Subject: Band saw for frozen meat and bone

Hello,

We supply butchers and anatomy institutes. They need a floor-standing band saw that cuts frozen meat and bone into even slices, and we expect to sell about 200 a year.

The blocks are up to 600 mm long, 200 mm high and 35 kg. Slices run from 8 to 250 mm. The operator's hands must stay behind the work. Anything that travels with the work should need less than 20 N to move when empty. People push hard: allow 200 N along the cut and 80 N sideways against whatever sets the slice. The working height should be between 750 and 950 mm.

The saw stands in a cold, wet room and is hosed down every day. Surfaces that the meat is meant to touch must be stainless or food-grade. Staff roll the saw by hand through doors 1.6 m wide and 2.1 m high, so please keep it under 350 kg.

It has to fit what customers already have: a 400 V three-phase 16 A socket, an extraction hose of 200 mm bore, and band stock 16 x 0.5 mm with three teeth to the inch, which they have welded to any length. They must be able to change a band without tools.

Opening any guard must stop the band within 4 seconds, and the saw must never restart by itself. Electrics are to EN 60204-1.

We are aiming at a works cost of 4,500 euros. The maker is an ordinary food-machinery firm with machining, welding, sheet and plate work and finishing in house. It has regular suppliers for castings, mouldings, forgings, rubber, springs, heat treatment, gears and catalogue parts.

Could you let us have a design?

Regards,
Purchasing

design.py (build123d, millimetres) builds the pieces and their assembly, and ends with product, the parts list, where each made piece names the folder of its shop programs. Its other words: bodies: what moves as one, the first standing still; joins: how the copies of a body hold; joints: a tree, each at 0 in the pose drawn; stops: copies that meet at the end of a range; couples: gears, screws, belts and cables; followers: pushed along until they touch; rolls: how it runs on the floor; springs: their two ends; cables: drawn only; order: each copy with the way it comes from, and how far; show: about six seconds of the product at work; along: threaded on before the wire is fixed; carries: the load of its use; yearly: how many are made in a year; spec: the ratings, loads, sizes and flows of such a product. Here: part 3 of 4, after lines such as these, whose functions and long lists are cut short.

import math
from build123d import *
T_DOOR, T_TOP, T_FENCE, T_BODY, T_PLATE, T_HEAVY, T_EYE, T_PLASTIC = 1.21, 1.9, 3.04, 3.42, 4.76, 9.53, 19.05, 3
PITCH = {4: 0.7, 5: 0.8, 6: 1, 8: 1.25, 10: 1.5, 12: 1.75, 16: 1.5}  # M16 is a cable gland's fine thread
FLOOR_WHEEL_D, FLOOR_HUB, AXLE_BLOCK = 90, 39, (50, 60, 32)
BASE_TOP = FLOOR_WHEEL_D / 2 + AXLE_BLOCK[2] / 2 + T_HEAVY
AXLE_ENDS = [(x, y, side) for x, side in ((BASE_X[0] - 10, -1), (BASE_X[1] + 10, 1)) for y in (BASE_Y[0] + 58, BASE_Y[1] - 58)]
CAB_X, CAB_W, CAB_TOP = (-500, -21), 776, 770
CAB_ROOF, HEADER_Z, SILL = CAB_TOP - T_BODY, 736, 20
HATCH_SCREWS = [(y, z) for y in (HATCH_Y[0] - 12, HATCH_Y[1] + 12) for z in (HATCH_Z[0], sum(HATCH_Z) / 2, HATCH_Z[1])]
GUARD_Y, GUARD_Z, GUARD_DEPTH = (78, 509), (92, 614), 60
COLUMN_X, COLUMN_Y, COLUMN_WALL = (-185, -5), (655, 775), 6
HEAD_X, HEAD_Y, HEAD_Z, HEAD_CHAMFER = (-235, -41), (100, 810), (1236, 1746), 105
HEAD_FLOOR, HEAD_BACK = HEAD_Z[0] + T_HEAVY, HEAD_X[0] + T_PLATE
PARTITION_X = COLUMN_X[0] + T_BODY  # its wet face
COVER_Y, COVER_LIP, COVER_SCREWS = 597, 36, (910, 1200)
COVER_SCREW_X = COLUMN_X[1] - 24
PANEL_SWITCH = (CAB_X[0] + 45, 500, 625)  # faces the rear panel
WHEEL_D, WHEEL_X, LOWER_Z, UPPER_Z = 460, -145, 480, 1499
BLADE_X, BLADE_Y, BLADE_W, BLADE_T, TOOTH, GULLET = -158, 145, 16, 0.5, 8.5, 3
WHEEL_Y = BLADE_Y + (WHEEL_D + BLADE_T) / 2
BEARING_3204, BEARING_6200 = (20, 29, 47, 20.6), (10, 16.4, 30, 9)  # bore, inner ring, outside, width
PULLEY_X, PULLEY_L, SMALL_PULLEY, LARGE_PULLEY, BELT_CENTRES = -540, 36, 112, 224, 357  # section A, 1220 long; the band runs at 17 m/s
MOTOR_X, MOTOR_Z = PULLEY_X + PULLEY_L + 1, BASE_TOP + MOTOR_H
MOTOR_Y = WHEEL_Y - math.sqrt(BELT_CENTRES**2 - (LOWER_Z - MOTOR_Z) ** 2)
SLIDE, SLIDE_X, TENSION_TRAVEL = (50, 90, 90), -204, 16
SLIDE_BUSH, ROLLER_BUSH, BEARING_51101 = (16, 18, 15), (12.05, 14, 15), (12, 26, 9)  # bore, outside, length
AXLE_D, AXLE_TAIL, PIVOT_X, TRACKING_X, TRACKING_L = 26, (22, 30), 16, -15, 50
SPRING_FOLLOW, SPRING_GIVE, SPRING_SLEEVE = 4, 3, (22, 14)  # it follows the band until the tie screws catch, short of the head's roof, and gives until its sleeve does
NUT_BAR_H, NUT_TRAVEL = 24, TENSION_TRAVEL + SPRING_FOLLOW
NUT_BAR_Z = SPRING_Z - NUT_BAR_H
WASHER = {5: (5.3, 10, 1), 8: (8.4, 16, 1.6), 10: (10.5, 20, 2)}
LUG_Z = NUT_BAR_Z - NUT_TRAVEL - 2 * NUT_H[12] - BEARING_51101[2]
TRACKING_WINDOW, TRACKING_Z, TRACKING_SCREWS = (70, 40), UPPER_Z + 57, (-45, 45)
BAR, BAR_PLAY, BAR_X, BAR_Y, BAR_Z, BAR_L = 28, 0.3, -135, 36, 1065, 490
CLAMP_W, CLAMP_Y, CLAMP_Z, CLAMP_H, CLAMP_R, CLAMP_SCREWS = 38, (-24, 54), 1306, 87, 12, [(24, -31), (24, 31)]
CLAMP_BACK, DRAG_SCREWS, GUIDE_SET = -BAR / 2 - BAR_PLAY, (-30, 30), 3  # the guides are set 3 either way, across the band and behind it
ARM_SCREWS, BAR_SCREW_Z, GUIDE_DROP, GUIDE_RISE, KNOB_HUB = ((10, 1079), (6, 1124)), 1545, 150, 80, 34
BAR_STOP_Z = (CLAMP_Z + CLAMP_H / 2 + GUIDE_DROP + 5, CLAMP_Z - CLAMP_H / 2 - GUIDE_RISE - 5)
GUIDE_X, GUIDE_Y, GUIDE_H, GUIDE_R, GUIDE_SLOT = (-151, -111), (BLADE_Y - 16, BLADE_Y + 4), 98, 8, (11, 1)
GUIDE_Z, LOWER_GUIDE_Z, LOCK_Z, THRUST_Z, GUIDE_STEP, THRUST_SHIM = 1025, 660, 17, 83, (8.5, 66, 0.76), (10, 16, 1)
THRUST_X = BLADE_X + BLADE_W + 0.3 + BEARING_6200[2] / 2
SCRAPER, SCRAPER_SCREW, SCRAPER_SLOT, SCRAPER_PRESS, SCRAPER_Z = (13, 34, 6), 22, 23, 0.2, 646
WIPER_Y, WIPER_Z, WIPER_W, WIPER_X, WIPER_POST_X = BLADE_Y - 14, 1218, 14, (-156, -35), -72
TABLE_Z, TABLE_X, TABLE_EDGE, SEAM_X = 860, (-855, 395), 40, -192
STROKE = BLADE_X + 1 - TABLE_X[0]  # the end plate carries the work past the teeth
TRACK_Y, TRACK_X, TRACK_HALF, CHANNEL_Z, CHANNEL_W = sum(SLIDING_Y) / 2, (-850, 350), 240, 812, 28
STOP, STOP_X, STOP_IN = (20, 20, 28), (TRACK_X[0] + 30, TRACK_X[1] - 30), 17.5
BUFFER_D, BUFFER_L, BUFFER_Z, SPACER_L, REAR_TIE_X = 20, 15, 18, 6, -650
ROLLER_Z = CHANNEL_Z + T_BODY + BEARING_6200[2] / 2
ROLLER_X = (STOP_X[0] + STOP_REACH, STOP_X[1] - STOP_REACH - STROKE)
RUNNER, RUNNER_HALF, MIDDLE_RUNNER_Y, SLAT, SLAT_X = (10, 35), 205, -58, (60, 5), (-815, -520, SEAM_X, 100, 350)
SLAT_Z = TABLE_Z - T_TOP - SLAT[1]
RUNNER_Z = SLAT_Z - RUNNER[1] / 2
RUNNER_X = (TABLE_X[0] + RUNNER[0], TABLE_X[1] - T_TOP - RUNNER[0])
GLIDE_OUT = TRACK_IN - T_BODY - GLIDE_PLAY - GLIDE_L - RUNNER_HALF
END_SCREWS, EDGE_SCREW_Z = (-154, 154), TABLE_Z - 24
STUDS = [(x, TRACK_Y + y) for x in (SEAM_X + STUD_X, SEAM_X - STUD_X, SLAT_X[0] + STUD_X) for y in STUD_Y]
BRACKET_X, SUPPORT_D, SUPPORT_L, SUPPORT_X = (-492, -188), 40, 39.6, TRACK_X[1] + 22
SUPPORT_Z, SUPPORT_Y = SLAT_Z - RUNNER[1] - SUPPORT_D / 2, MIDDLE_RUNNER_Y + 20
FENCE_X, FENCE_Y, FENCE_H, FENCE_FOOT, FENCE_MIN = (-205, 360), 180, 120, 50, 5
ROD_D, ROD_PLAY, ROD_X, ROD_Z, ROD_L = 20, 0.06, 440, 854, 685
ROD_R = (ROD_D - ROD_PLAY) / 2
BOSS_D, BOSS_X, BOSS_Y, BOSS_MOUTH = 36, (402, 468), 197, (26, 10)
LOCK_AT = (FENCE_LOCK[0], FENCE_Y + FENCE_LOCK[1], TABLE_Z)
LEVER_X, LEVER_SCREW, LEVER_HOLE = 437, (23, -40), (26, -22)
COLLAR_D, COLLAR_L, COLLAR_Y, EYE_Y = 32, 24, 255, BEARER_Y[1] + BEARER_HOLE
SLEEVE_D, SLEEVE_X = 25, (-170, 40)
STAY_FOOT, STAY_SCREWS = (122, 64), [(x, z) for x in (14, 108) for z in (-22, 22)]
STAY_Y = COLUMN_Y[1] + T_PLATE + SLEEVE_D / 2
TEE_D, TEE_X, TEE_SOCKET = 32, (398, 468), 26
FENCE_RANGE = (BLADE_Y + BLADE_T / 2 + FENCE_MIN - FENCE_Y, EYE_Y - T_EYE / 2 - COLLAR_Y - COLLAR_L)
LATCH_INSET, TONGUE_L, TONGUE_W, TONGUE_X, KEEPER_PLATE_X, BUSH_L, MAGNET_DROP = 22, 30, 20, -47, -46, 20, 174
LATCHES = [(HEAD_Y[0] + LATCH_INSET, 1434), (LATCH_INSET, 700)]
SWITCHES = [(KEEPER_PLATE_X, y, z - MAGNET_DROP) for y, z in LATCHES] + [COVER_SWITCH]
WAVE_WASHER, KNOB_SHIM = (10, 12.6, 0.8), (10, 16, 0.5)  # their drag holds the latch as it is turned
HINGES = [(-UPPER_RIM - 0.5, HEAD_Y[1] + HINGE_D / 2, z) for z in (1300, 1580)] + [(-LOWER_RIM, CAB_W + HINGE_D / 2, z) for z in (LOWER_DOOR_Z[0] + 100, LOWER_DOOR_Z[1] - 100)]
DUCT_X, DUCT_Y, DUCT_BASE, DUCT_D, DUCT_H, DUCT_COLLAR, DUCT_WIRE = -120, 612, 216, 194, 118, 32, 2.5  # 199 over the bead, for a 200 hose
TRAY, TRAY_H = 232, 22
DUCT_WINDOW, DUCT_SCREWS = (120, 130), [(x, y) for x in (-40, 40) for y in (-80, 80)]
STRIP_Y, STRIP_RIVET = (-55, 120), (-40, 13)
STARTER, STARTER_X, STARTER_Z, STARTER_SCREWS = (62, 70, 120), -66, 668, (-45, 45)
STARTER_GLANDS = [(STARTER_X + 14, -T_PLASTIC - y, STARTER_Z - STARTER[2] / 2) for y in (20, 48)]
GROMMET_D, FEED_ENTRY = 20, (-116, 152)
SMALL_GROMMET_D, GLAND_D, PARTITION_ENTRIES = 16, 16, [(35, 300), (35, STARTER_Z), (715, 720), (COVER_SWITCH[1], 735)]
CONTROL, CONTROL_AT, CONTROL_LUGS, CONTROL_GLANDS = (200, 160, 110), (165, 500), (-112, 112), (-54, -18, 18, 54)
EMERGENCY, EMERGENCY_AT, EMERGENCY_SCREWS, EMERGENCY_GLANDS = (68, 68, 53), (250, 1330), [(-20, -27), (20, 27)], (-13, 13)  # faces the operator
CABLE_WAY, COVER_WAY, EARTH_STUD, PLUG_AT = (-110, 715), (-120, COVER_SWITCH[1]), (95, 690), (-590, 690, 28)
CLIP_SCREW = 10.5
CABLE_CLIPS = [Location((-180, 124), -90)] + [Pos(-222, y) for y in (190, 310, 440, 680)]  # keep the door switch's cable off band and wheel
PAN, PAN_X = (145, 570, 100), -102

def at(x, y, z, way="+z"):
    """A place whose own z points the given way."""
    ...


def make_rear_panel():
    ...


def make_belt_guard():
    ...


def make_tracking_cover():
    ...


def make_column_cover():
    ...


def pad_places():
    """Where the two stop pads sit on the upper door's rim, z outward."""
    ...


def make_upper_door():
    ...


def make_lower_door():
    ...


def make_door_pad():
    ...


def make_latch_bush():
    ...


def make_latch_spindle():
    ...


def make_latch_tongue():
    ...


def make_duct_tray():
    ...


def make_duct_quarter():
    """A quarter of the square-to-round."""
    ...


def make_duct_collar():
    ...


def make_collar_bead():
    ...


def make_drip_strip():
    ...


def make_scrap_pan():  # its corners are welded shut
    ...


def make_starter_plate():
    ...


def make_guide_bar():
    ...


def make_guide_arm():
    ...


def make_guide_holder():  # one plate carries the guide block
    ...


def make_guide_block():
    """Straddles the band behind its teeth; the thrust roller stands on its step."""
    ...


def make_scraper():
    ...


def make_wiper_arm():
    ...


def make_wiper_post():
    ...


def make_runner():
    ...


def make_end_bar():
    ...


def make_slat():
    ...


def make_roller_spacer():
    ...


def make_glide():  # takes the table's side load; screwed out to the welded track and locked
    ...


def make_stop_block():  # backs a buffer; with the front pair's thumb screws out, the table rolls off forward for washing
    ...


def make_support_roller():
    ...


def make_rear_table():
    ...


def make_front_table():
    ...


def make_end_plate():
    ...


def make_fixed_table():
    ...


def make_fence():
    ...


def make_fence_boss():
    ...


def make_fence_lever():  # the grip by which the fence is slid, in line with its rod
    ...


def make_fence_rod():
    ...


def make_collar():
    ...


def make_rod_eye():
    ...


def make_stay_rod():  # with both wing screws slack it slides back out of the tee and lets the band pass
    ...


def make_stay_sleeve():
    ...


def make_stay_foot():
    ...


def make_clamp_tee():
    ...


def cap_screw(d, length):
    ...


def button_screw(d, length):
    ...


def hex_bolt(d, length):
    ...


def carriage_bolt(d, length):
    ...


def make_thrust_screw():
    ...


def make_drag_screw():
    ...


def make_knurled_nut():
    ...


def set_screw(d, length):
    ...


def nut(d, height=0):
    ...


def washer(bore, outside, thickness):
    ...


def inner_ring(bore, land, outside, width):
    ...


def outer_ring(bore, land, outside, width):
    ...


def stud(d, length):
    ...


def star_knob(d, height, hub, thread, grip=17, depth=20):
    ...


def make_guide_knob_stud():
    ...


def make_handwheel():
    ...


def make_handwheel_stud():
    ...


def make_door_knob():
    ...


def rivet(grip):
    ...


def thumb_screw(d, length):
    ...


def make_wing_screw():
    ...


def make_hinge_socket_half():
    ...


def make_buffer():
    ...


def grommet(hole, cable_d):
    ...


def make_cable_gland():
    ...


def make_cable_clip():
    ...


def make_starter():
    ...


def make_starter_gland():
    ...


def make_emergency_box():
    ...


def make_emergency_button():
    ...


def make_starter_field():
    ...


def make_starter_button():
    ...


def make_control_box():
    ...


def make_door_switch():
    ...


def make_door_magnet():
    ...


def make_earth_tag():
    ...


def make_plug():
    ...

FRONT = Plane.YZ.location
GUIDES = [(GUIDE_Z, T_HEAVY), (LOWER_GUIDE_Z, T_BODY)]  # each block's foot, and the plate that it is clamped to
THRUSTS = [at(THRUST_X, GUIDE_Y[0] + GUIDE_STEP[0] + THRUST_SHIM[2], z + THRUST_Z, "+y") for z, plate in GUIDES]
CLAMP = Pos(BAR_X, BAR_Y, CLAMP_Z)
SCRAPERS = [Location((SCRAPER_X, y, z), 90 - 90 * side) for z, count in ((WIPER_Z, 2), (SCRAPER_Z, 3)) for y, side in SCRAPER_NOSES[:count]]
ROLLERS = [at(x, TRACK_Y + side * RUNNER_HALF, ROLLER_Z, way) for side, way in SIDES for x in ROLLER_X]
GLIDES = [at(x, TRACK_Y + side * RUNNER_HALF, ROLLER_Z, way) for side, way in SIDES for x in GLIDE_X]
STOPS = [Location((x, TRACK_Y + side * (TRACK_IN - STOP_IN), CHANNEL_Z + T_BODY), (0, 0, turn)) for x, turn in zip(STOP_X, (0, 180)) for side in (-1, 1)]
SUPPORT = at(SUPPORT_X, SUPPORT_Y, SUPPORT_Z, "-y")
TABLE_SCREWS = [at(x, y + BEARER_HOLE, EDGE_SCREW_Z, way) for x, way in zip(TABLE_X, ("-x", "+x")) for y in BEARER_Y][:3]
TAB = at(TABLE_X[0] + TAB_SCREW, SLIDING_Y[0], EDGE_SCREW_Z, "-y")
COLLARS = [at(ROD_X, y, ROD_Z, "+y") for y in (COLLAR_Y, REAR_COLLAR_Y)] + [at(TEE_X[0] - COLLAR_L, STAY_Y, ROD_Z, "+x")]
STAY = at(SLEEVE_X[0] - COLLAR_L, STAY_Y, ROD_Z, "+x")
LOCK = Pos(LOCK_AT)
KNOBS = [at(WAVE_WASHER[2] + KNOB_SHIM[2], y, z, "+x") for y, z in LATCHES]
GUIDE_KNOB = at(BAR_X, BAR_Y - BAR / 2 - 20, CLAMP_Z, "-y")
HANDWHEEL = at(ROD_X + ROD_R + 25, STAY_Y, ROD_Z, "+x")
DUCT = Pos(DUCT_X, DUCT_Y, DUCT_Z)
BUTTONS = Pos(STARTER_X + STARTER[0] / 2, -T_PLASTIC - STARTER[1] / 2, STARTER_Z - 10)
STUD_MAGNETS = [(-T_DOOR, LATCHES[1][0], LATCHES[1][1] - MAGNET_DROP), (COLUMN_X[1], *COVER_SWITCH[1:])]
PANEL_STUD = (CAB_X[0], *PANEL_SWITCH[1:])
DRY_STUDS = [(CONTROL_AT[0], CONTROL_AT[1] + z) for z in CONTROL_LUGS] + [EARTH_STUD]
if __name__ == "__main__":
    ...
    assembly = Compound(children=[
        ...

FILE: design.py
        *[CLAMP * at(-BAR / 2 - 14, 0, z, "-x") * make_drag_screw() for z in DRAG_SCREWS],  # Drag screw
        GUIDE_KNOB * make_guide_knob_stud(),  # Guide knob stud-1
        GUIDE_KNOB * Pos(0, 0, KNOB_HUB) * star_knob(50, 32, 24, 10),  # Guide knob-1
        Pos(BAR_X, BAR_Y, BAR_Z) * make_guide_bar(),  # Guide bar-1

        at(BAR_X, BAR_Y - BAR / 2, BAR_SCREW_Z, "-y") * cap_screw(6, 12),  # Bar screw-1
        *[at(BAR_X - BAR / 2, BAR_Y, z, "-x") * cap_screw(6, 12) for z in BAR_STOP_Z],  # Bar stop
        Pos(BAR_X, BAR_Y + BAR / 2, BAR_Z) * make_guide_arm(),  # Guide arm-1
        at(BAR_X, BAR_Y - BAR / 2, ARM_SCREWS[0][1], "-y") * washer(*WASHER[10]),  # Arm washer-1
        at(BAR_X, BAR_Y - BAR / 2 - WASHER[10][2], ARM_SCREWS[0][1], "-y") * cap_screw(10, 45),  # Arm screw-1
        at(BAR_X, BAR_Y - BAR / 2, ARM_SCREWS[1][1], "-y") * cap_screw(6, 40),  # Upper arm screw-1
        Pos(0, GUIDE_Y[0], GUIDE_Z) * make_guide_holder(),  # Guide holder-1
        *[Pos(0, 0, z) * make_guide_block() for z, plate in GUIDES],  # Guide block
        *[at(THRUST_X, GUIDE_Y[0] - plate, z + LOCK_Z, "-y") * thumb_screw(8, 20) for z, plate in GUIDES],  # Guide screw
        *[at(THRUST_X, GUIDE_Y[0] - plate, z + THRUST_Z, "-y") * make_knurled_nut() for z, plate in GUIDES],  # Guide nut
        *[p * Pos(0, 0, -THRUST_SHIM[2]) * washer(*THRUST_SHIM) for p in THRUSTS],  # Thrust shim
        *[p * inner_ring(*BEARING_6200) for p in THRUSTS],  # Thrust roller inner
        *[p * outer_ring(*BEARING_6200) for p in THRUSTS],  # Thrust roller
        *[p * Pos(0, 0, BEARING_6200[3]) * make_thrust_screw() for p in THRUSTS],  # Thrust screw
        *[p * make_scraper() for p in SCRAPERS],  # Scraper
        *[p * Pos(0, SCRAPER_SCREW, SCRAPER[2]) * washer(*WASHER[5]) for p in SCRAPERS],  # Scraper washer
        *[p * Pos(0, SCRAPER_SCREW, SCRAPER[2] + WASHER[5][2]) * hex_bolt(5, 16) for p in SCRAPERS],  # Scraper bolt
        Pos(0, 0, WIPER_Z) * make_wiper_arm(),  # Wiper arm-1
        Pos(WIPER_POST_X, WIPER_Y, WIPER_Z) * make_wiper_post(),  # Wiper post-1
        at(WIPER_POST_X, WIPER_Y, WIPER_Z - T_HEAVY, "-z") * thumb_screw(6, 40),  # Thumb screw-1

        *[p * make_roller_spacer() for p in ROLLERS],  # Roller spacer
        *[p * Pos(0, 0, SPACER_L) * inner_ring(*BEARING_6200) for p in ROLLERS],  # Roller inner
        *[p * Pos(0, 0, SPACER_L) * outer_ring(*BEARING_6200) for p in ROLLERS],  # Roller
        *[p * Pos(0, 0, SPACER_L + BEARING_6200[3]) * cap_screw(10, 25) for p in ROLLERS],  # Roller screw
        *[Pos(0, y, RUNNER_Z) * make_runner() for y in (TRACK_Y - RUNNER_HALF + RUNNER[0] / 2, TRACK_Y + RUNNER_HALF - RUNNER[0] / 2, MIDDLE_RUNNER_Y)],  # Runner
        *[Pos(x, TRACK_Y, RUNNER_Z) * make_end_bar() for x in (RUNNER_X[0] - RUNNER[0] / 2, RUNNER_X[1] + RUNNER[0] / 2)],  # End bar
        *[Pos(x, TRACK_Y, SLAT_Z) * make_slat() for x in SLAT_X],  # Slat
        *[p * Pos(0, 0, GLIDE_OUT) * make_glide() for p in GLIDES],  # Glide
        *[p * at(0, 0, GLIDE_OUT - 31, "-z") * set_screw(8, 40) for p in GLIDES],  # Glide screw
        *[p * at(0, 0, z, "-z") * nut(8) for z in (-RUNNER[0], GLIDE_OUT) for p in GLIDES],  # Glide nut
        *[p * make_stop_block() for p in STOPS],  # Stop block
        *[p * at(0, 0, -T_BODY, "-z") * thumb_screw(8, 12) for p in STOPS],  # Stop screw
        *[p * at(STOP[0] / 2, 0, BUFFER_Z, "+x") * make_buffer() for p in STOPS],  # Buffer
        SUPPORT * Pos(0, 0, 0.2) * make_support_roller(),  # Support roller-1
        *[SUPPORT * Pos(0, 0, 0.2 + z) * washer(*ROLLER_BUSH) for z in (0, SUPPORT_L - ROLLER_BUSH[2])],  # Roller bush
        Pos(0, 0, TABLE_Z) * make_rear_table(),  # Rear table-1
        Pos(0, 0, TABLE_Z) * make_front_table(),  # Front table-1
        *[Pos(x, y, TABLE_Z - T_TOP) * stud(8, 16) for x, y in STUDS],  # Table stud
        *[at(x, y, SLAT_Z, "-z") * washer(*WASHER[8]) for x, y in STUDS],  # Stud washer
        *[at(x, y, SLAT_Z - WASHER[8][2], "-z") * nut(8) for x, y in STUDS],  # Stud nut
        Pos(TABLE_X[0], 0, TABLE_Z) * make_end_plate(),  # End plate-1
        *[at(x, TRACK_Y + y, EDGE_SCREW_Z, way) * button_screw(8, 12) for x, way in ((TABLE_X[1], "+x"), (TABLE_X[0] - T_FENCE, "-x")) for y in END_SCREWS],  # End screw
        TAB * Pos(0, 0, T_FENCE) * cap_screw(8, 16),  # Tab screw-1
        Pos(0, 0, TABLE_Z) * make_fixed_table(),  # Fixed table-1
        *[p * button_screw(8, 16) for p in TABLE_SCREWS],  # Table screw
        *[p * at(0, 0, -t, "-z") * nut(8) for p, t in [(TAB, T_TOP)] + [(p, T_TOP + T_BODY) for p in TABLE_SCREWS]],  # Table nut
        Pos(ROD_X, EYE_Y, ROD_Z) * make_rod_eye(),  # Rod eye-1
        at(TABLE_X[1] - T_TOP - T_BODY, EYE_Y, EDGE_SCREW_Z, "-x") * hex_bolt(8, 20),  # Eye bolt-1
        at(SLEEVE_X[0], STAY_Y, ROD_Z, "+x") * make_stay_sleeve(),  # Stay sleeve-1
        STAY * make_stay_rod(),  # Stay rod-1
        Pos(SLEEVE_X[0], COLUMN_Y[1], ROD_Z) * make_stay_foot(),  # Stay foot-1
        *[at(SLEEVE_X[0] + x, COLUMN_Y[1] + T_PLATE, ROD_Z + z, "+y") * cap_screw(6, 12) for x, z in STAY_SCREWS],  # Stay screw
        at(TEE_X[0], STAY_Y, ROD_Z, "+x") * make_clamp_tee(),  # Clamp tee-1
        *[p * make_wing_screw() for p in (at(TEE_X[0] + TEE_SOCKET / 2, STAY_Y, ROD_Z - ROD_R - 10, "-z"), STAY * at(0, ROD_R + 10, COLLAR_L / 2, "+y"))],  # Wing screw
        HANDWHEEL * make_handwheel(),  # Handwheel-1
        HANDWHEEL * make_handwheel_stud(),  # Handwheel stud-1
        Pos(0, FENCE_Y, TABLE_Z) * make_fence(),  # Fence-1
        at(BOSS_X[0], BOSS_Y, ROD_Z, "+x") * make_fence_boss(),  # Fence boss-1
        LOCK * at(0, 0, -T_TOP, "-z") * carriage_bolt(6, 16),  # Fence bolt-1
        LOCK * Pos(0, 0, T_FENCE) * star_knob(32, 21, 12, 6, 11, 12),  # Fence knob-1
        Pos(LEVER_X, BOSS_Y, ROD_Z) * make_fence_lever(),  # Fence lever-1
        at(LEVER_X + T_HEAVY, BOSS_Y + LEVER_SCREW[0], ROD_Z + LEVER_SCREW[1], "+x") * button_screw(8, 10),  # Lever screw-1
        at(ROD_X, FENCE_Y, ROD_Z, "+y") * make_fence_rod(),  # Fence rod-1
        at(ROD_X + ROD_R + 12, BOSS_Y, ROD_Z, "+x") * set_screw(8, 12),  # Boss screw-1
        *[p * make_collar() for p in COLLARS[:2] + [STAY]],  # Collar
        COLLARS[2] * make_collar(),  # Stay collar-1
        *[p * at(0, ROD_R + 6, COLLAR_L / 2, "+y") * set_screw(6, 6) for p in COLLARS],  # Collar screw
        Pos(CAB_X[0], 0, 0) * make_rear_panel(),  # Rear panel-1
        at(CAB_X[0] - T_TOP - GUARD_DEPTH, 0, 0, "-x") * make_belt_guard(),  # Belt guard-1
        Pos(0, 0, CAB_TOP) * make_column_cover(),  # Column cover-1
        *[at(CAB_X[0] - T_TOP, y, z, "-x") * button_screw(6, 12) for y, z in HATCH_SCREWS],  # Hatch screw
        *[at(COVER_SCREW_X, COLUMN_Y[1] + T_TOP, z, "+y") * thumb_screw(6, 10) for z in COVER_SCREWS],  # Cover screw
        Pos(HEAD_X[0], WHEEL_Y, TRACKING_Z) * make_tracking_cover(),  # Tracking cover-1
        *[at(HEAD_X[0] - T_TOP, WHEEL_Y + y, TRACKING_Z, "-x") * button_screw(4, 8) for y in TRACKING_SCREWS],  # Tracking cover screw
        Pos(PAN_X, PAN[1] / 2 + 70, BASE_TOP) * make_scrap_pan(),  # Scrap pan-1
        FRONT * make_upper_door(),  # Upper door-1
        FRONT * make_lower_door(),  # Lower door-1
        *[Pos(p) * make_hinge_socket_half() for p in HINGES],  # Hinge socket half
        *[p * at(0, 0, -T_DOOR, "-z") * make_door_pad() for p in pad_places()],  # Door pad
        *[p * button_screw(5, 12) for p in pad_places() + [at(0, LATCHES[0][0], LATCHES[0][1] - MAGNET_DROP, "+x")]],  # Door screw
        *[p * stud(5, 12) for p in [at(*q, "+x") for q in STUD_MAGNETS] + [at(*PANEL_STUD, "-x")]],  # Door stud
        *[p * make_door_magnet() for p in [at(-T_DOOR, LATCHES[0][0], LATCHES[0][1] - MAGNET_DROP, "-x")] + [at(x - 0.8, y, z, "-x") for x, y, z in STUD_MAGNETS]
          + [at(PANEL_STUD[0] + 0.8, *PANEL_STUD[1:], "+x")]],  # Door magnet
        *[p * make_door_switch() for p in [at(*q, "-x") for q in SWITCHES] + [at(*PANEL_SWITCH, "+x")]],  # Door switch
        *[at(-T_DOOR, y, z, "-x") * make_latch_bush() for y, z in LATCHES],  # Latch bush
        *[at(0, y, z, "+x") * make_latch_spindle() for y, z in LATCHES],  # Latch spindle
        *[Pos(TONGUE_X, y, z) * make_latch_tongue() for y, z in LATCHES],  # Latch tongue
        *[at(0, y, z, "+x") * washer(*WAVE_WASHER) for y, z in LATCHES],  # Wave washer
        *[at(WAVE_WASHER[2], y, z, "+x") * washer(*KNOB_SHIM) for y, z in LATCHES],  # Knob shim
        KNOBS[0] * make_door_knob(),  # Red knob-1
        KNOBS[1] * make_door_knob(),  # Black knob-1
        *[p * at(16.97, 0, 10, "+x") * set_screw(4, 12) for p in KNOBS],  # Knob screw
        Pos(DUCT_X, DUCT_Y, HEAD_Z[1]) * make_duct_tray(),  # Duct tray-1
        *[DUCT * Rot(0, 0, 90 * k) * make_duct_quarter() for k in range(4)],  # Duct quarter
        DUCT * Pos(0, 0, DUCT_H) * make_duct_collar(),  # Duct collar-1
        DUCT * Pos(0, 0, DUCT_H + DUCT_COLLAR - DUCT_WIRE / 2) * make_collar_bead(),  # Collar bead-1
        *[DUCT * Pos(x, y) * cap_screw(5, 10) for x, y in DUCT_SCREWS],  # Duct screw
        Pos(DUCT_X + TRAY / 2, DUCT_Y, HEAD_Z[1]) * make_drip_strip(),  # Drip strip-1
        *[DUCT * Rot(0, 0, turn) * at(DUCT_D / 2, 0, DUCT_H + 10, "+x") * rivet(1.3) for turn in (0, -90)],  # Hose rivet
        at(DUCT_X + TRAY / 2 + T_TOP, DUCT_Y + STRIP_RIVET[0], HEAD_Z[1] + STRIP_RIVET[1], "+x") * rivet(T_TOP + T_DOOR),  # Strip rivet-1
        Pos(STARTER_X, 0, STARTER_Z) * make_starter_plate(),  # Starter plate-1
        Pos(STARTER_X, -T_PLASTIC, STARTER_Z) * make_starter(),  # Starter-1
        *[at(*p, "-z") * make_starter_gland() for p in STARTER_GLANDS],  # Starter gland
        BUTTONS * make_starter_field(),  # Starter field-1
        BUTTONS * Pos(0, 0, -2) * make_starter_button(),  # Start button-1
        BUTTONS * Pos(0, 0, -24) * make_starter_button(),  # Stop button-1
        *[at(STARTER_X, T_BODY, STARTER_Z + z, "+y") * cap_screw(5, 16) for z in STARTER_SCREWS],  # Starter screw
        *[p * grommet(GROMMET_D, 11) for p in (at(FEED_ENTRY[0], 0, FEED_ENTRY[1], "-y"), at(PARTITION_X, *PARTITION_ENTRIES[0], "+x"))],  # Grommet
        *[p * grommet(SMALL_GROMMET_D, 5) for p in [at(PARTITION_X, y, z, "+x") for y, z in PARTITION_ENTRIES[1:]] + [at(x, y, CAB_ROOF, "-z") for x, y in (CABLE_WAY, COVER_WAY)]],  # Small grommet
        *[p * make_cable_gland() for p in [Pos(*CABLE_WAY, HEAD_FLOOR)] + [at(HEAD_BACK, EMERGENCY_AT[0] + y, EMERGENCY_AT[1], "+x") for y in EMERGENCY_GLANDS]],  # Cable gland
        at(HEAD_X[0], *EMERGENCY_AT, "-x") * make_emergency_box(),  # Emergency box-1
        at(HEAD_X[0] - EMERGENCY[2], *EMERGENCY_AT, "-x") * make_emergency_button(),  # Emergency button-1
        *[at(HEAD_BACK, EMERGENCY_AT[0] + y, EMERGENCY_AT[1] + z, "+x") * button_screw(4, 12) for y, z in EMERGENCY_SCREWS],  # Emergency screw

        *[Pos(0, 0, HEAD_FLOOR) * p * make_cable_clip() for p in CABLE_CLIPS],  # Cable clip
        *[p * Pos(CLIP_SCREW, 0, HEAD_FLOOR + 2.4) * button_screw(4, 8) for p in CABLE_CLIPS],  # Clip screw
        *[at(COLUMN_X[0], y, z, "+x") * stud(5, 12) for y, z in DRY_STUDS],  # Partition stud
        at(COLUMN_X[0], *CONTROL_AT, "-x") * make_control_box(),  # Control box-1
        *[at(COLUMN_X[0] - 3, y, z, "-x") * nut(5) for y, z in DRY_STUDS[:2]],  # Control nut
        at(COLUMN_X[0] - 0.8, *EARTH_STUD, "-x") * make_earth_tag(),  # Earth tag-1
        at(COLUMN_X[0] - 1.6, *EARTH_STUD, "-x") * washer(5.3, 10, 0.6),  # Earth washer-1
        at(COLUMN_X[0] - 2.2, *EARTH_STUD, "-x") * nut(5),  # Earth nut-1
        at(*PLUG_AT, "-x") * make_plug(),  # Plug-1
    ])


def n(name, *numbers):
    """The names of a piece's copies: one number counts them, several list them."""
    return [f"{name}-{k}" for k in (numbers if len(numbers) > 1 else range(1, numbers[0] + 1))]


def one(*names, number=1):
    return [f"{name}-{number}" for name in names]


def made(material, finish, *names):
    return {name: {"folder": name.lower().replace(" ", "_"), "material": material, "finish": finish} for name in names}


def bought(name, material, finish, grams, *threads):
    return {"bought": name, "material": material, "finish": finish, "grams": grams, "threads": list(threads)}


def thread(d, start, end, male=True, pitch=0):
    start, end = [[0, 0, p] if isinstance(p, (int, float)) else list(p) for p in (start, end)]
    return {"male": male, "d": d, "pitch": pitch or PITCH[d], "from": start, "to": end}


def put(way, travel, *copies):
    """One step of assembly for each copy, or list of copies that go in together."""
    return [{"put": c if isinstance(c, list) else [c], "from": way, "travel": travel} for c in copies]


def lead(path, *copies):
    """The same along several moves, from the place outward."""
    return [{"put": [c], "path": [list(move) for move in path]} for c in copies]


def hinge(name, on, point, axis, **more):
    return {"name": name, "type": "hinge", "on": on, "moves": name, "at": list(point), "axis": axis, **more}


def cable(d, finish, *points):
    return {"d": d, "finish": finish, "through": [[body[0] if body else "frame", list(point), list(way)] for point, way, *body in points]}


def slide(name, point, axis, limits, **more):
    return {"name": name, "type": "slide", "on": "frame", "moves": name, "at": list(point), "axis": axis, "range": list(limits), **more}


PX, NX, PY, NY, PZ, NZ = [1, 0, 0], [-1, 0, 0], [0, 1, 0], [0, -1, 0], [0, 0, 1], [0, 0, -1]
STEEL, STAINLESS, BLUE, BRIGHT, ZINC, BLACK = "mild steel S235", "stainless steel 304", "#0b3478 paint", "stainless steel", "zinc steel", "black plastic"
MOTOR_UNIT = "three-phase motor on feet, IEC frame 90L, 1.5 kW, 1420 rpm, 400 V, IP55"
PILLOW_UNIT = "UCP205 ball bearing unit with grub screws, for a 25 shaft"
WHEEL_BEARING, ROLLER_BEARING = "stainless double-row ball bearing 3204 2RS C3, 20 x 47 x 20.6", "stainless ball bearing 6200 2RS, 10 x 30 x 9"
TABLE_ROLLER, THRUST_BEARING = "track roller 10 x 30 x 9, sealed stainless ball bearing with a POM tyre, 400 N", "stainless thrust ball bearing 51101, 12 x 26 x 9"
HINGE_UNIT, RACE = "stainless lift-off flag hinge for welding, 12 x 60", "stainless steel 440C"
EMERGENCY_UNIT = "emergency-stop station 68 x 68, IP65, latching mushroom 40, two NC contacts, rear cable entries"
STARTER_UNIT = "push-button station, start and stop, IP65, with through terminals 400 V 16 A and two cable glands"
CONTROL_UNIT = "enclosed motor starter 400 V 2.5-4 A, IP55: circuit breaker, self-resetting overload relay, contactor, DC injection brake, fused 24 V with safety relay for the switches, cable glands"
GUIDE_UNIT, HANDWHEEL_UNIT = "star knob 50 with steel hub and stud M10 x 20", "handwheel 80 with stud M10 x 25"
LATCH_RANGE, DOOR_SWINGS, FENCE_LIFT = [-16.6, 196.6], (196.8, 211.9), 26.9
BAND_PULL = 1600  # newtons, both runs: 100 MPa in the band
NUT_RANGE = (-NUT_TRAVEL, SPRING_GIVE)
ROLLER_AT = [(x, TRACK_Y + side * (RUNNER_HALF + SPACER_L), ROLLER_Z) for side in (-1, 1) for x in ROLLER_X]
DOORS, DOOR_KNOBS = list(enumerate(("upper", "lower"))), one("Red knob", "Black knob")

# Screws and nuts that are not turned by hand and have no lock nut or lock washer go in with medium thread locker
PIECES = {
    **made(STEEL, BLUE, "Base plate", "Cabinet", "Partition", "Column web", "Bearing shelf", "Shelf leg", "Cabinet top", "Sill", "Column", "Column fin", "Head floor", "Head back",
           "Head rim", "Rod lug", "Latch keeper", "Track bracket", "Track side", "Track channel", "Track tie", "Roller lug", "Table bearer", "Rear panel", "Column cover",
           "Lower door", "Guide clamp", "Band cheek", "Hatch strip", "Ledge", "Tracking cover", "Column cap", "Switch lug", "Clamp lug", "Scraper shelf", "Belt guard",
           "Brake lug", "Panel lug", "Catch lug"),
    **made(STEEL, "blackened steel", "Stay collar"),
    **made("ABS", BLACK, "Starter plate"),

    **made(STEEL, ZINC, "Stop block"),
    **made(STEEL, "#2b2b2e paint", "Axle block"),
    **made(STAINLESS, BRIGHT, "Upper door", "Latch spindle", "Latch tongue", "Duct tray", "Duct quarter", "Duct collar", "Collar bead", "Drip strip", "Scrap pan", "Slide rod", "Spring sleeve",
           "Tension pointer", "Guide lug", "Support roller", "Guide bar", "Guide arm", "Guide holder", "Roller spacer", "Wiper arm", "Wiper post", "Runner", "End bar", "Slat", "Rear table", "Front table", "End plate", "Fixed table",
           "Fence", "Fence boss", "Fence lever", "Fence rod", "Collar", "Stay rod", "Stay sleeve", "Stay foot", "Drive shaft", "Upper axle", "Wheel washer", "Latch bush"),
    **made("stainless steel 420", BRIGHT, "Guide block"),
    **made("stainless spring steel 301", BRIGHT, "Tension spring"),
    **made("rubber NBR", "black rubber", "Scraper"),
    **made("aluminium A356", "aluminium", "Lower wheel", "Upper wheel"),
    **made("aluminium 6061-T6", "aluminium", "Rod eye", "Clamp tee", "Tension slide"),
    **made("phosphor bronze", "bronze", "Tension nut"),
    **made("acetal (POM)", "light grey plastic", "Glide", "Door pad"),
    **{name: {"bought": standard, "finish": BRIGHT} for standard, names in {
        "ISO4762 M5x10": ("Duct screw",), "ISO4762 M5x16": ("Starter screw",), "ISO4762 M6x12": ("Bar stop", "Bar screw", "Stay screw"), "ISO4762 M6x40": ("Upper arm screw",),
        "ISO4762 M6x120": ("Tie screw",), "ISO4762 M8x16": ("Tab screw",), "ISO4762 M8x20": ("Wheel screw",), "ISO4762 M8x40": ("Axle block screw",), "ISO4762 M10x25": ("Roller screw",),
        "ISO4762 M10x45": ("Arm screw",), "ISO7380 M4x8": ("Tracking cover screw", "Clip screw", "Pointer screw"), "ISO7380 M4x12": ("Emergency screw",), "ISO7380 M5x12": ("Door screw",),
        "ISO7380 M6x12": ("Hatch screw",), "ISO7380 M8x10": ("Lever screw",), "ISO7380 M8x12": ("End screw",), "ISO7380 M8x16": ("Table screw",), "ISO7380 M8x60": ("Clamp screw",),
        "ISO4017 M5x16": ("Scraper bolt",), "ISO4017 M8x20": ("Eye bolt", "Rod screw"), "ISO4017 M8x50": ("Tracking screw",), "ISO4017 M10x30": ("Pillow bolt",),
        "ISO4026 M4x12": ("Knob screw",), "ISO4026 M6x6": ("Collar screw",), "ISO4026 M6x10": ("Pulley screw",), "ISO4026 M8x12": ("Boss screw",), "ISO4026 M8x40": ("Glide screw",),
        "ISO4032 M5": ("Control nut", "Earth nut"), "ISO4032 M6": ("Tie nut",), "ISO4032 M8": ("Tracking nut", "Clamp nut", "Table nut", "Stud nut", "Motor nut", "Lug nut", "Glide nut"),
        "ISO4032 M12": ("Thrust nut",), "ISO4035 M12": ("Knob nut",), "ISO7089 M5": ("Scraper washer",), "ISO7089 M8": ("Stud washer", "Motor washer", "Lug washer", "Clamp washer"),
        "ISO7089 M10": ("Pillow washer", "Arm washer"), "ROD M12x200": ("Tension screw",), "RIVET 4x1.3": ("Hose rivet",), "RIVET 4x3.11": ("Strip rivet",),
    }.items() for name in names},  # all in A2
    "Cable gland": {"bought": "GLAND M16", "finish": BLACK},
    "Motor": bought(MOTOR_UNIT, "aluminium", "grey paint", 14500),
    "Motor shaft": bought(MOTOR_UNIT, "steel", "steel", 400),
    "Small pulley": bought("V-pulley A 112, one groove, bore 24 with keyway", "cast iron", "blackened steel", 1300, thread(6, (0, 21, PULLEY_L - 8), (0, 12, PULLEY_L - 8), False)),
    "Large pulley": bought("V-pulley A 224, one groove, bore 20 with keyway", "cast iron", "blackened steel", 3400, thread(6, (0, 21, PULLEY_L - 8), (0, 10, PULLEY_L - 8), False)),
    "Belt": bought("V-belt A, 13 x 8, inside length 1220", "rubber", "black rubber", 130),
    "Blade": {**bought("meat and bone band saw blade 16 x 0.5, 3 TPI, 3485 long, hardened teeth", "spring steel", "#77787a steel", 200), "flexible": True},
    "Pillow block": bought(PILLOW_UNIT, "cast iron", "green paint", 680),
    "Pillow block ring": bought(PILLOW_UNIT, "steel", "steel", 110),
    "Shaft seal": bought("V-ring seal VA-25, NBR", "rubber NBR", "black rubber", 3),
    "Key": bought("feather key 6 x 6 x 32 with round ends, DIN 6885, A4", "stainless steel", BRIGHT, 9),
    "Circlip": {**bought("bore circlip DIN 472 47 x 1.75, groove 49.5 x 1.85, stainless", "stainless spring steel 301", BRIGHT, 6), "flexible": True},
    "Motor bolt": bought("carriage bolt M8 x 35, DIN 603, A2", "stainless steel", BRIGHT, 20, thread(8, -8, -35)),
    "Fence bolt": bought("carriage bolt M6 x 16, DIN 603, A2", "stainless steel", BRIGHT, 7, thread(6, -4.5, -16)),
    "Thrust screw": bought("ultra-low-head socket screw M10 x 40, head 16 x 1.5, A2", "stainless steel", BRIGHT, 24, thread(10, -3, -40)),
    "Drag screw": bought("socket set screw M8 x 12 with nylon tip, A2", "stainless steel", BRIGHT, 3, thread(8, 0, -12)),
    "Thrust shim": bought("shim ring 10 x 16 x 1, DIN 988, A2", "stainless steel", BRIGHT, 1),
    "Slide bush": bought("wrapped plain bush 16 x 18 x 15, stainless with PTFE lining", "stainless steel", BRIGHT, 6),
    "Roller bush": bought("wrapped plain bush 12 x 14 x 15, stainless with PTFE lining", "stainless steel", BRIGHT, 4),
    "Lock washer": bought("spring lock washer M8, DIN 127 B, 8.1 x 14.8 x 2, stainless", "stainless spring steel 301", BRIGHT, 2),
    "Wave washer": bought("wave spring washer 12.6 x 10 x 0.2, free height 1.18, 15 N at 0.8, stainless", "stainless spring steel 301", BRIGHT, 0.1),
    "Knob shim": bought("shim ring 10 x 16 x 0.5, DIN 988, A2", "stainless steel", BRIGHT, 0.5),
    "Rod shim": bought("shim ring 8 x 14 x 1, DIN 988, A2", "stainless steel", BRIGHT, 1),
    "Duct nut": bought("hexagon weld nut M5, DIN 929", "steel", BLUE, 2, thread(5, 0, 4, False)),
    "Wheel bearing inner": bought(WHEEL_BEARING, RACE, "steel", 50),
    "Wheel bearing outer": bought(WHEEL_BEARING, RACE, "steel", 120),
    "Thrust washer": bought(THRUST_BEARING, RACE, "steel", 10),
    "Thrust race": bought(THRUST_BEARING, RACE, "steel", 12),
    "Thrust roller inner": bought(ROLLER_BEARING, RACE, "steel", 9),
    "Thrust roller": bought(ROLLER_BEARING, RACE, "steel", 23),
    "Roller inner": bought(TABLE_ROLLER, RACE, "steel", 8),
    "Roller": bought(TABLE_ROLLER, "acetal (POM)", "light grey plastic", 8),
    "Earth washer": bought("toothed lock washer M5, DIN 6798 A", "spring steel", ZINC, 0.3),
    "Pivot pin": bought("slotted spring pin 10 x 80, ISO 8752, A2", "stainless steel", BRIGHT, 30),
    "Floor wheel": bought("polyamide wheel 90 x 32, plain bore 12, hub 39, 200 kg", "PA6", "#e6e0cc plastic", 170),
    "Shoulder screw": bought("shoulder screw 12 x 40, M10, ISO 7379, 12.9", "steel", ZINC, 58, thread(10, -3, -16)),
    "Hinge pin half": bought(HINGE_UNIT, STAINLESS, BLUE, 37),
    "Hinge socket half": bought(HINGE_UNIT, STAINLESS, BRIGHT, 24),
    "Tension knob": bought("star knob 80, M12 bush", "bakelite", BLACK, 130, thread(12, 0, 20, False)),
    "Fence knob": bought("star knob 32, DIN 6336, M6 bush", "bakelite", BLACK, 12, thread(6, 0, 12, False)),
    "Guide knob": bought(GUIDE_UNIT, "bakelite", BLACK, 38),
    "Guide knob stud": bought(GUIDE_UNIT, "steel", BRIGHT, 60, thread(10, 0, -20)),
    "Handwheel": bought(HANDWHEEL_UNIT, "bakelite", BLACK, 140),
    "Handwheel stud": bought(HANDWHEEL_UNIT, "steel", BRIGHT, 27, thread(10, 0, -25)),
    **{f"{colour} knob": bought(f"{colour.lower()} knob 44, bore 10, set screw M4", "bakelite", finish, 45, thread(4, (17, 0, 10), (5, 0, 10), False))
       for colour, finish in (("Red", "#c0181e plastic"), ("Black", BLACK))},
    **{name: bought(f"knurled thumb screw M{d} x {length}, DIN 464, A2", "stainless steel", BRIGHT, grams, thread(d, 0, -length))
       for name, d, length, grams in (("Thumb screw", 6, 40, 35), ("Cover screw", 6, 10, 28), ("Guide screw", 8, 20, 60), ("Stop screw", 8, 12, 57))},
    **{name: bought("knurled thumb screw M8 x 30, DIN 464, A2, with nylon patch", "stainless steel", BRIGHT, 63, thread(8, 0, -30)) for name in ("Brake screw", "Catch screw")},  # the patch holds them when slack
    "Guide nut": bought("low knurled nut M10, 36 x 10, A2", "stainless steel", BRIGHT, 62, thread(10, 0, 10, False)),
    "Wing screw": bought("wing screw M6 x 10, DIN 316, blackened steel", "steel", "blackened steel", 14, thread(6, 0, -10)),
    **{name: bought("weld stud M8 x 16, ISO 13918, A2", STAINLESS, BRIGHT, 7, thread(8, -0.8, -16)) for name in ("Table stud", "Lug stud")},
    **{name: bought("weld stud M5 x 12, ISO 13918, steel", "steel", "steel", 2, thread(5, -0.8, -12)) for name in ("Door stud", "Partition stud")},
    "Buffer": bought("polyurethane buffer 20 x 15, 80 Shore A, with one stud M6 x 18", "TPU", "black rubber", 12, thread(6, 0, -18)),
    "Grommet": bought("sealing cable grommet IP67, hole 20, cable 10 to 14, wall 1 to 4", "rubber EPDM", "black rubber", 3),
    "Small grommet": bought("sealing cable grommet IP67, hole 16, cable 5 to 7, wall 1 to 4", "rubber EPDM", "black rubber", 2),
    "Cable clip": bought("nylon P-clip 5 mm, 10 wide, M4, black", "PA6", BLACK, 0.6),
    "Control box": bought(CONTROL_UNIT, "PC V0", "light grey plastic", 1900),
    "Starter": bought(STARTER_UNIT, "PC V0", "#a9aaa6 plastic", 250, *[thread(5, (0, 0, z), (0, -12, z), False) for z in STARTER_SCREWS]),
    "Starter gland": bought(STARTER_UNIT, "PA6", BLACK, 6),
    "Starter field": bought(STARTER_UNIT, "PC", BLACK, 14),
    "Start button": bought(STARTER_UNIT, "PC", "#1f6b45 plastic", 3),
    "Stop button": bought(STARTER_UNIT, "PC", "#c0381e plastic", 3),
    "Emergency box": bought(EMERGENCY_UNIT, "PC V0", "yellow plastic", 150, *[thread(4, (z, y, 0), (z, y, 10), False) for y, z in EMERGENCY_SCREWS]),
    "Emergency button": bought(EMERGENCY_UNIT, "PC", "red plastic", 40),
    "Door switch": bought("coded magnetic safety switch M12 x 1, 24 V 0.5 A, IP67, on at 8 mm", "PA6", "red plastic", 25, thread(12, 0, -6, pitch=1)),
    "Door magnet": bought("coded actuating magnet 14 x 36, M5", "PA6", "red plastic", 15, thread(5, 0, 12, False)),
    "Earth tag": bought("ring terminal M5 for the earth wire, 2.5 mm2", "copper", "tin", 2),
    "Plug": bought("mains plug IEC 60309 3P+E 16 A 400 V", "PA6", "red plastic", 150),
}
PIECES["Tension nut"]["threads"] = [thread(12, 0, NUT_BAR_H, False)]
PIECES["Tension slide"]["threads"] = [thread(8, (TRACKING_X, 0, SLIDE[2] / 2), (TRACKING_X, 0, AXLE_D / 2), False)]

BODIES = {
    "frame": ["Base plate-1"],
    "motor": one("Motor shaft", "Small pulley") + ["Pulley screw-2"],
    "lower wheel": one("Drive shaft", "Shaft seal", "Large pulley", "Pulley screw", "Lower wheel", "Wheel washer", "Lock washer", "Wheel screw") + n("Key", 2) + n("Pillow block ring", 2),
    "tension": one("Tension screw", "Thrust race", "Knob nut", "Tension knob") + n("Thrust nut", 2),
    "tension nut": one("Tension nut", "Tension spring", "Spring sleeve"),
    "slide": one("Tension slide", "Tension pointer", "Upper axle", "Pivot pin", "Tracking screw", "Tracking nut", "Wheel bearing inner") + n("Tie screw", 2) + n("Tie nut", 2)
    + n("Slide bush", 4) + n("Pointer screw", 2) + one("Wheel washer", "Lock washer", "Wheel screw", number=2),
    "upper wheel": one("Upper wheel", "Circlip", "Wheel bearing outer"),
    "guide knob": one("Guide knob", "Guide knob stud"),
    "guide": one("Guide bar", "Bar screw", "Guide arm", "Arm washer", "Arm screw", "Upper arm screw", "Guide holder", "Guide block", "Guide screw", "Guide nut")
    + one("Thrust shim", "Thrust roller inner", "Thrust screw") + n("Bar stop", 2),
    "table": one("Rear table", "Front table", "End plate", "Tab screw", "Table nut") + n("Runner", 3) + n("Slat", 5) + n("End bar", 2)
    + [c for name in ("Table stud", "Stud washer", "Stud nut") for c in n(name, 6)]
    + [c for name in ("Glide", "Glide screw", "Roller spacer", "Roller inner", "Roller screw", "End screw") for c in n(name, 4)] + n("Glide nut", 8),
    **{f"roller {k}": [f"Roller-{k}"] for k in range(1, 5)},
    **{f"thrust roller {k}": [f"Thrust roller-{k}"] for k in (1, 2)},
    "support roller": ["Support roller-1"] + n("Roller bush", 2),
    "handwheel": one("Handwheel", "Handwheel stud"),
    "fence": one("Fence", "Fence boss", "Fence lever", "Lever screw", "Fence rod", "Boss screw") + n("Collar", 2) + n("Collar screw", 2),
    "fence bolt": ["Fence bolt-1"],
    "fence knob": ["Fence knob-1"],
    "column cover": ["Column cover-1", "Door stud-2", "Door magnet-3"],
    **{f"cover screw {k}": [f"Cover screw-{k}"] for k in (1, 2)},
    "upper door": one("Upper door", "Door magnet", "Latch bush", "Wave washer") + n("Hinge socket half", 2) + n("Door pad", 2) + n("Door screw", 3),
    "lower door": one("Lower door", "Door stud") + one("Door magnet", "Latch bush", "Wave washer", number=2) + n("Hinge socket half", 3, 4),
    **{f"{door} latch": one("Latch spindle", "Latch tongue", "Knob shim", "Knob screw", number=k + 1) + [DOOR_KNOBS[k]] for k, door in DOORS},
    **{f"floor wheel {k}": [f"Floor wheel-{k}"] for k in range(1, 5)},
}

WELDS = {  # MIG on the frame, TIG on stainless (309L filler to mild steel); studs and nuts are welded by their own guns
    "Base plate-1": one("Cabinet", "Partition", "Column web", "Sill") + n("Shelf leg", 2) + n("Brake lug", 2),
    "Cabinet-1": one("Partition", "Cabinet top") + n("Track bracket", 2) + n("Hinge pin half", 3, 4) + n("Hatch strip", 2) + ["Latch keeper-2"],
    "Partition-1": one("Column web", "Bearing shelf", "Scraper shelf", "Cabinet top") + n("Partition stud", 3) + n("Lug stud", 2),
    "Bearing shelf-1": n("Shelf leg", 2),
    "Cabinet top-1": one("Column", "Column web", "Column fin") + n("Band cheek", 2) + n("Table bearer", 2) + n("Track bracket", 2) + ["Track side-2", "Panel lug-1"],
    "Column-1": one("Head floor", "Ledge", "Column cap", "Switch lug"),
    "Head floor-1": one("Head back", "Head rim", "Column fin", "Column cap"),
    "Head rim-1": one("Head back", "Latch keeper", "Clamp lug") + n("Hinge pin half", 2) + n("Duct nut", 4),
    "Head back-1": n("Rod lug", 2),
    **{f"Track side-{k}": n("Track bracket", 2) + n("Track tie", 2) + [f"Track channel-{k}"] for k in (1, 2)},
    "Track tie-1": ["Roller lug-1", "Catch lug-1"],
    **{f"Runner-{k}": n("End bar", 2) + n("Slat", 5) for k in (1, 2, 3)},
    "Rear table-1": n("Table stud", 3, 4, 5, 6),
    "Front table-1": n("Table stud", 2),
    "Fence boss-1": one("Fence", "Fence lever"),
    "Stay sleeve-1": ["Stay foot-1", "Collar-3"],
    "Guide arm-1": ["Guide holder-1"],
    "Rear panel-1": ["Belt guard-1", "Door stud-3"],
    "Column cover-1": ["Door stud-2"],
    "Upper door-1": n("Hinge socket half", 2) + ["Latch bush-1"],
    "Lower door-1": n("Hinge socket half", 3, 4) + ["Latch bush-2", "Door stud-1"],
    **{f"Latch spindle-{k}": [f"Latch tongue-{k}"] for k in (1, 2)},
    **{f"Duct quarter-{k}": ["Duct tray-1", "Duct collar-1", f"Duct quarter-{k % 4 + 1}"] for k in range(1, 5)},
    "Duct collar-1": ["Collar bead-1"],
}

JOINTS = [
    hinge("motor", "frame", (MOTOR_X, MOTOR_Y, MOTOR_Z), PX),
    hinge("lower wheel", "frame", (WHEEL_X, WHEEL_Y, LOWER_Z), PX),
    hinge("tension", "frame", (SLIDE_X, WHEEL_Y, LUG_Z), PZ, range=[-360 * z / PITCH[12] for z in NUT_RANGE[::-1]]),  # its thread locks itself
    slide("tension nut", (SLIDE_X, WHEEL_Y, NUT_BAR_Z), PZ, NUT_RANGE),
    slide("slide", (SLIDE_X, WHEEL_Y, UPPER_Z), PZ, (-TENSION_TRAVEL, 0)),
    hinge("upper wheel", "slide", (WHEEL_X, WHEEL_Y, UPPER_Z), PX),
    hinge("guide knob", "frame", (BAR_X, BAR_Y, CLAMP_Z), NY, type="screw", pitch=PITCH[10], range=[0, 2400], comes_out=True),
    slide("guide", (BAR_X, BAR_Y, CLAMP_Z), PZ, (-GUIDE_DROP, GUIDE_RISE), after={"guide knob": 180}, holds_by=["Guide knob stud-1", "Guide bar-1"]),
    slide("table", (SEAM_X, TRACK_Y, ROLLER_Z), PX, (0, STROKE)),
    *[hinge(f"roller {k + 1}", "table", point, PY) for k, point in enumerate(ROLLER_AT)],
    hinge("thrust roller 1", "guide", (THRUST_X, BLADE_Y, GUIDE_Z + THRUST_Z), PY),
    hinge("thrust roller 2", "frame", (THRUST_X, BLADE_Y, LOWER_GUIDE_Z + THRUST_Z), PY),
    hinge("support roller", "frame", (SUPPORT_X, MIDDLE_RUNNER_Y, SUPPORT_Z), PY),
    hinge("handwheel", "frame", (ROD_X, STAY_Y, ROD_Z), PX, type="screw", pitch=PITCH[10], range=[0, 4320], comes_out=True),
    hinge("fence", "frame", (ROD_X, STAY_Y, ROD_Z), PY, type="turn-slide", range={"slide": list(FENCE_RANGE), "turn": [0, FENCE_LIFT]},
          after={"handwheel": 180, "fence knob": 180, "fence.slide": FENCE_RANGE[1]}, holds_by=["Handwheel stud-1", "Fence rod-1"]),  # tipped up for wiping, it is held by hand
    slide("fence bolt", LOCK_AT, PZ, (-0.5, 0), on="fence", after={"fence knob": 180}, holds_by=["Fence knob-1", "Fence-1"]),  # sinks off the table as its knob is slackened
    hinge("fence knob", "fence bolt", LOCK_AT, PZ, type="screw", pitch=PITCH[6], range=[0, 3960], comes_out=True),
    *[hinge(f"cover screw {k}", "frame", (COVER_SCREW_X, COLUMN_Y[1], z), PY, type="screw", pitch=PITCH[6], range=[0, 2900], comes_out=True) for k, z in enumerate(COVER_SCREWS, 1)],
    slide("column cover", (COVER_SCREW_X, COLUMN_Y[1], COVER_SCREWS[0]), PX, (0, 200), after={"cover screw 1": 180, "cover screw 2": 180}, comes_out=True, holds_by=["Cover screw-1", "Column cover-1"]),
    *[hinge(f"{door} door", "frame", HINGES[2 * k], PZ, range=[0, DOOR_SWINGS[k]], after={f"{door} latch": 90}, lifts_off=True) for k, door in DOORS],
    *[hinge(f"{door} latch", f"{door} door", (0, *LATCHES[k]), PX, range=LATCH_RANGE, holds_by=one("Wave washer", "Knob shim", number=k + 1)) for k, door in DOORS],
    *[hinge(f"floor wheel {k + 1}", "frame", (x, y, FLOOR_WHEEL_D / 2), PX) for k, (x, y, side) in enumerate(AXLE_ENDS)],
]


def roller(k, way):
    return put(way, 26, f"Roller spacer-{k}", one("Roller inner", "Roller", number=k), f"Roller screw-{k}")


def guide_steps(k):
    return {"group": f"guide {k}", "steps": put(PY, 45, f"Guide block-{k}", f"Thrust shim-{k}", one("Thrust roller inner", "Thrust roller", number=k), f"Thrust screw-{k}")}


def scrapers(*numbers):
    return put(PZ, 20, *n("Scraper", *numbers), n("Scraper washer", *numbers), n("Scraper bolt", *numbers))


def door_steps(k, name, *fittings):
    latch = {"group": f"{name} latch", "steps": put(NX, 10, f"Latch spindle-{k}", f"Latch tongue-{k}")}
    return [latch, {"group": name, "steps": put(PX, 10, f"{name}-1") + put(NZ, 40, n("Hinge socket half", 2 * k - 1, 2 * k)) + put(NX, 50, f"Latch bush-{k}") + list(fittings)
                    + put(NX, 50, f"Door magnet-{k}") + put(NX, 80, f"@{name} latch") + put(PX, 30, f"Wave washer-{k}", f"Knob shim-{k}", DOOR_KNOBS[k - 1]) + put(NZ, 20, f"Knob screw-{k}")},
            *lead([(0, 0, 24), (150, 0, 0)], f"@{name}")]


UNDER_HEADER = [(60, 0, 0), (0, 0, -40), (150, 0, 0)]
ORDER = [
    # the welded frame
    {"put": ["Base plate-1"]}, *put(NY, 20, "Brake lug-1"), *put(PY, 20, "Brake lug-2"), *put(PZ, 50, n("Shelf leg", 2), "Bearing shelf-1"), *put(PX, 50, "Partition-1", "Column web-1", "Scraper shelf-1", n("Lug stud", 2)),
    *put(NX, 20, n("Partition stud", 3)), *put(PZ, 720, "Cabinet-1"), *put(PX, 10, n("Hatch strip", 2)),
    *put(PX, 60, "Sill-1", "Latch keeper-2"), *put(PZ, 60, "Cabinet top-1", n("Band cheek", 2), "Column-1"), *put(PX, 30, "Ledge-1"), *put(NY, 20, "Column fin-1", "Switch lug-1"), *lead([(0, 0, -150), (-150, 0, 0)], "Panel lug-1"),
    *put(PZ, 20, "Column cap-1", "Head floor-1", "Head back-1"),
    *put(PX, 60, n("Rod lug", 2)), *put(PZ, 520, "Head rim-1"), *put(NZ, 10, n("Duct nut", 4)), *put(PX, 20, "Latch keeper-1"), *put(NY, 20, "Clamp lug-1"), *put(PY, 20, n("Hinge pin half", 4)),
    *put(PZ, 160, n("Track bracket", 2), n("Track side", 2), n("Track tie", 2), n("Track channel", 2)), *put(PX, 20, "Roller lug-1", "Catch lug-1"), *put(PZ, 100, n("Table bearer", 2)),
    # floor wheels
    *put(NZ, 20, n("Axle block", 4)), *put(NZ, 45, n("Axle block screw", 8)),
    *put(NX, 60, n("Floor wheel", 2), n("Shoulder screw", 2)), *put(PX, 60, n("Floor wheel", 3, 4), n("Shoulder screw", 3, 4)),
    *put(NY, 40, "Brake screw-1"), *put(PY, 40, "Brake screw-2"),
    # electrics and drive
    *put(NY, 20, "Grommet-1", "Starter plate-1"), *put(PX, 20, "Grommet-2", n("Small grommet", 3)), *put(NZ, 20, n("Small grommet", 4, 5)),
    *lead([(0, 0, 15), (20, 0, 0), (0, 30, 0), (250, 0, 0)], *n("Cable clip", 5), *n("Clip screw", 5), "Cable gland-1"),
    *put(NX, 20, one("Emergency box", "Emergency button")), *put(PX, 220, n("Emergency screw", 2), n("Cable gland", 2, 3)),
    *lead([(-15, 0, 0), (0, 0, -90), (-350, 0, 0)], "Earth tag-1", "Earth washer-1", "Earth nut-1"),
    *put(NX, 350, "Control box-1"), *lead([(-12, 0, 0), (0, 75, 0), (-350, 0, 0)], *n("Control nut", 2)),
    {"group": "starter", "steps": put(PX, 10, "Starter-1", n("Starter gland", 2), "Starter field-1", one("Start button", "Stop button"))}, *put(NY, 30, "@starter"), *lead([(0, 55, 0), (150, 0, 0)], *n("Starter screw", 2)),
    *[step for k in (2, 1) for step in put(NX, 330, one("Pillow block", "Pillow block ring", number=k))], *put(PZ, 35, n("Pillow washer", 4), n("Pillow bolt", 4)),
    {"group": "shaft", "steps": put(PZ, 10, "Drive shaft-1") + put(NZ, 10, "Key-2")}, *put(PX, 450, "@shaft"), *put(NZ, 10, "Key-1"),
    *put(NX, 50, "Large pulley-1"), *put(PY, 20, "Pulley screw-1"),

    {"group": "motor", "steps": put(NX, 60, one("Motor", "Motor shaft"), "Small pulley-1") + put(PY, 20, "Pulley screw-2")},
    *lead([(0, 0, 40), (-350, 0, 0)], "@motor"), *put(NZ, 40, n("Motor bolt", 4)),
    *[step for k, side in enumerate((-1, -1, 1, 1), 1) for step in lead([(0, 0, 15), (0, 32 * side, 0), (0, 0, 160), (-300, 0, 0)], f"Motor washer-{k}", f"Motor nut-{k}")],
    {"put": ["Belt-1"], "in_place": "wound"},  # endless: laid on with the motor slid in
    *put(PX, 200, "Shaft seal-1", "Lower wheel-1", "Wheel washer-1", "Lock washer-1", "Wheel screw-1"),
    # tensioner and upper wheel
    {"group": "slide", "steps": put(PX, 70, "Tension slide-1", "Upper axle-1", "Tension pointer-1", n("Pointer screw", 2)) + put(NY, 90, "Pivot pin-1")
     + put(PZ, 50, n("Slide bush", 3, 4), "Tracking nut-1", "Tracking screw-1")
     + put(NZ, 130, n("Slide bush", 2), n("Tie nut", 2), "Tension spring-1", "Spring sleeve-1", "Tension nut-1", n("Tie screw", 2)) + put(PZ, 290, n("Slide rod", 2))},
    *put(PX, 220, one("Thrust washer", "Thrust race"), *n("Thrust nut", 2), "@slide", n("Rod shim", 2)), *put(NZ, 25, n("Rod screw", 2)), *put(PZ, 25, n("Rod screw", 3, 4)),
    *put(NZ, 220, "Tension screw-1"), *put(NZ, 30, "Knob nut-1", "Tension knob-1"),
    {"group": "upper wheel", "steps": put(NX, 50, "Upper wheel-1", one("Wheel bearing inner", "Wheel bearing outer"), "Circlip-1")},
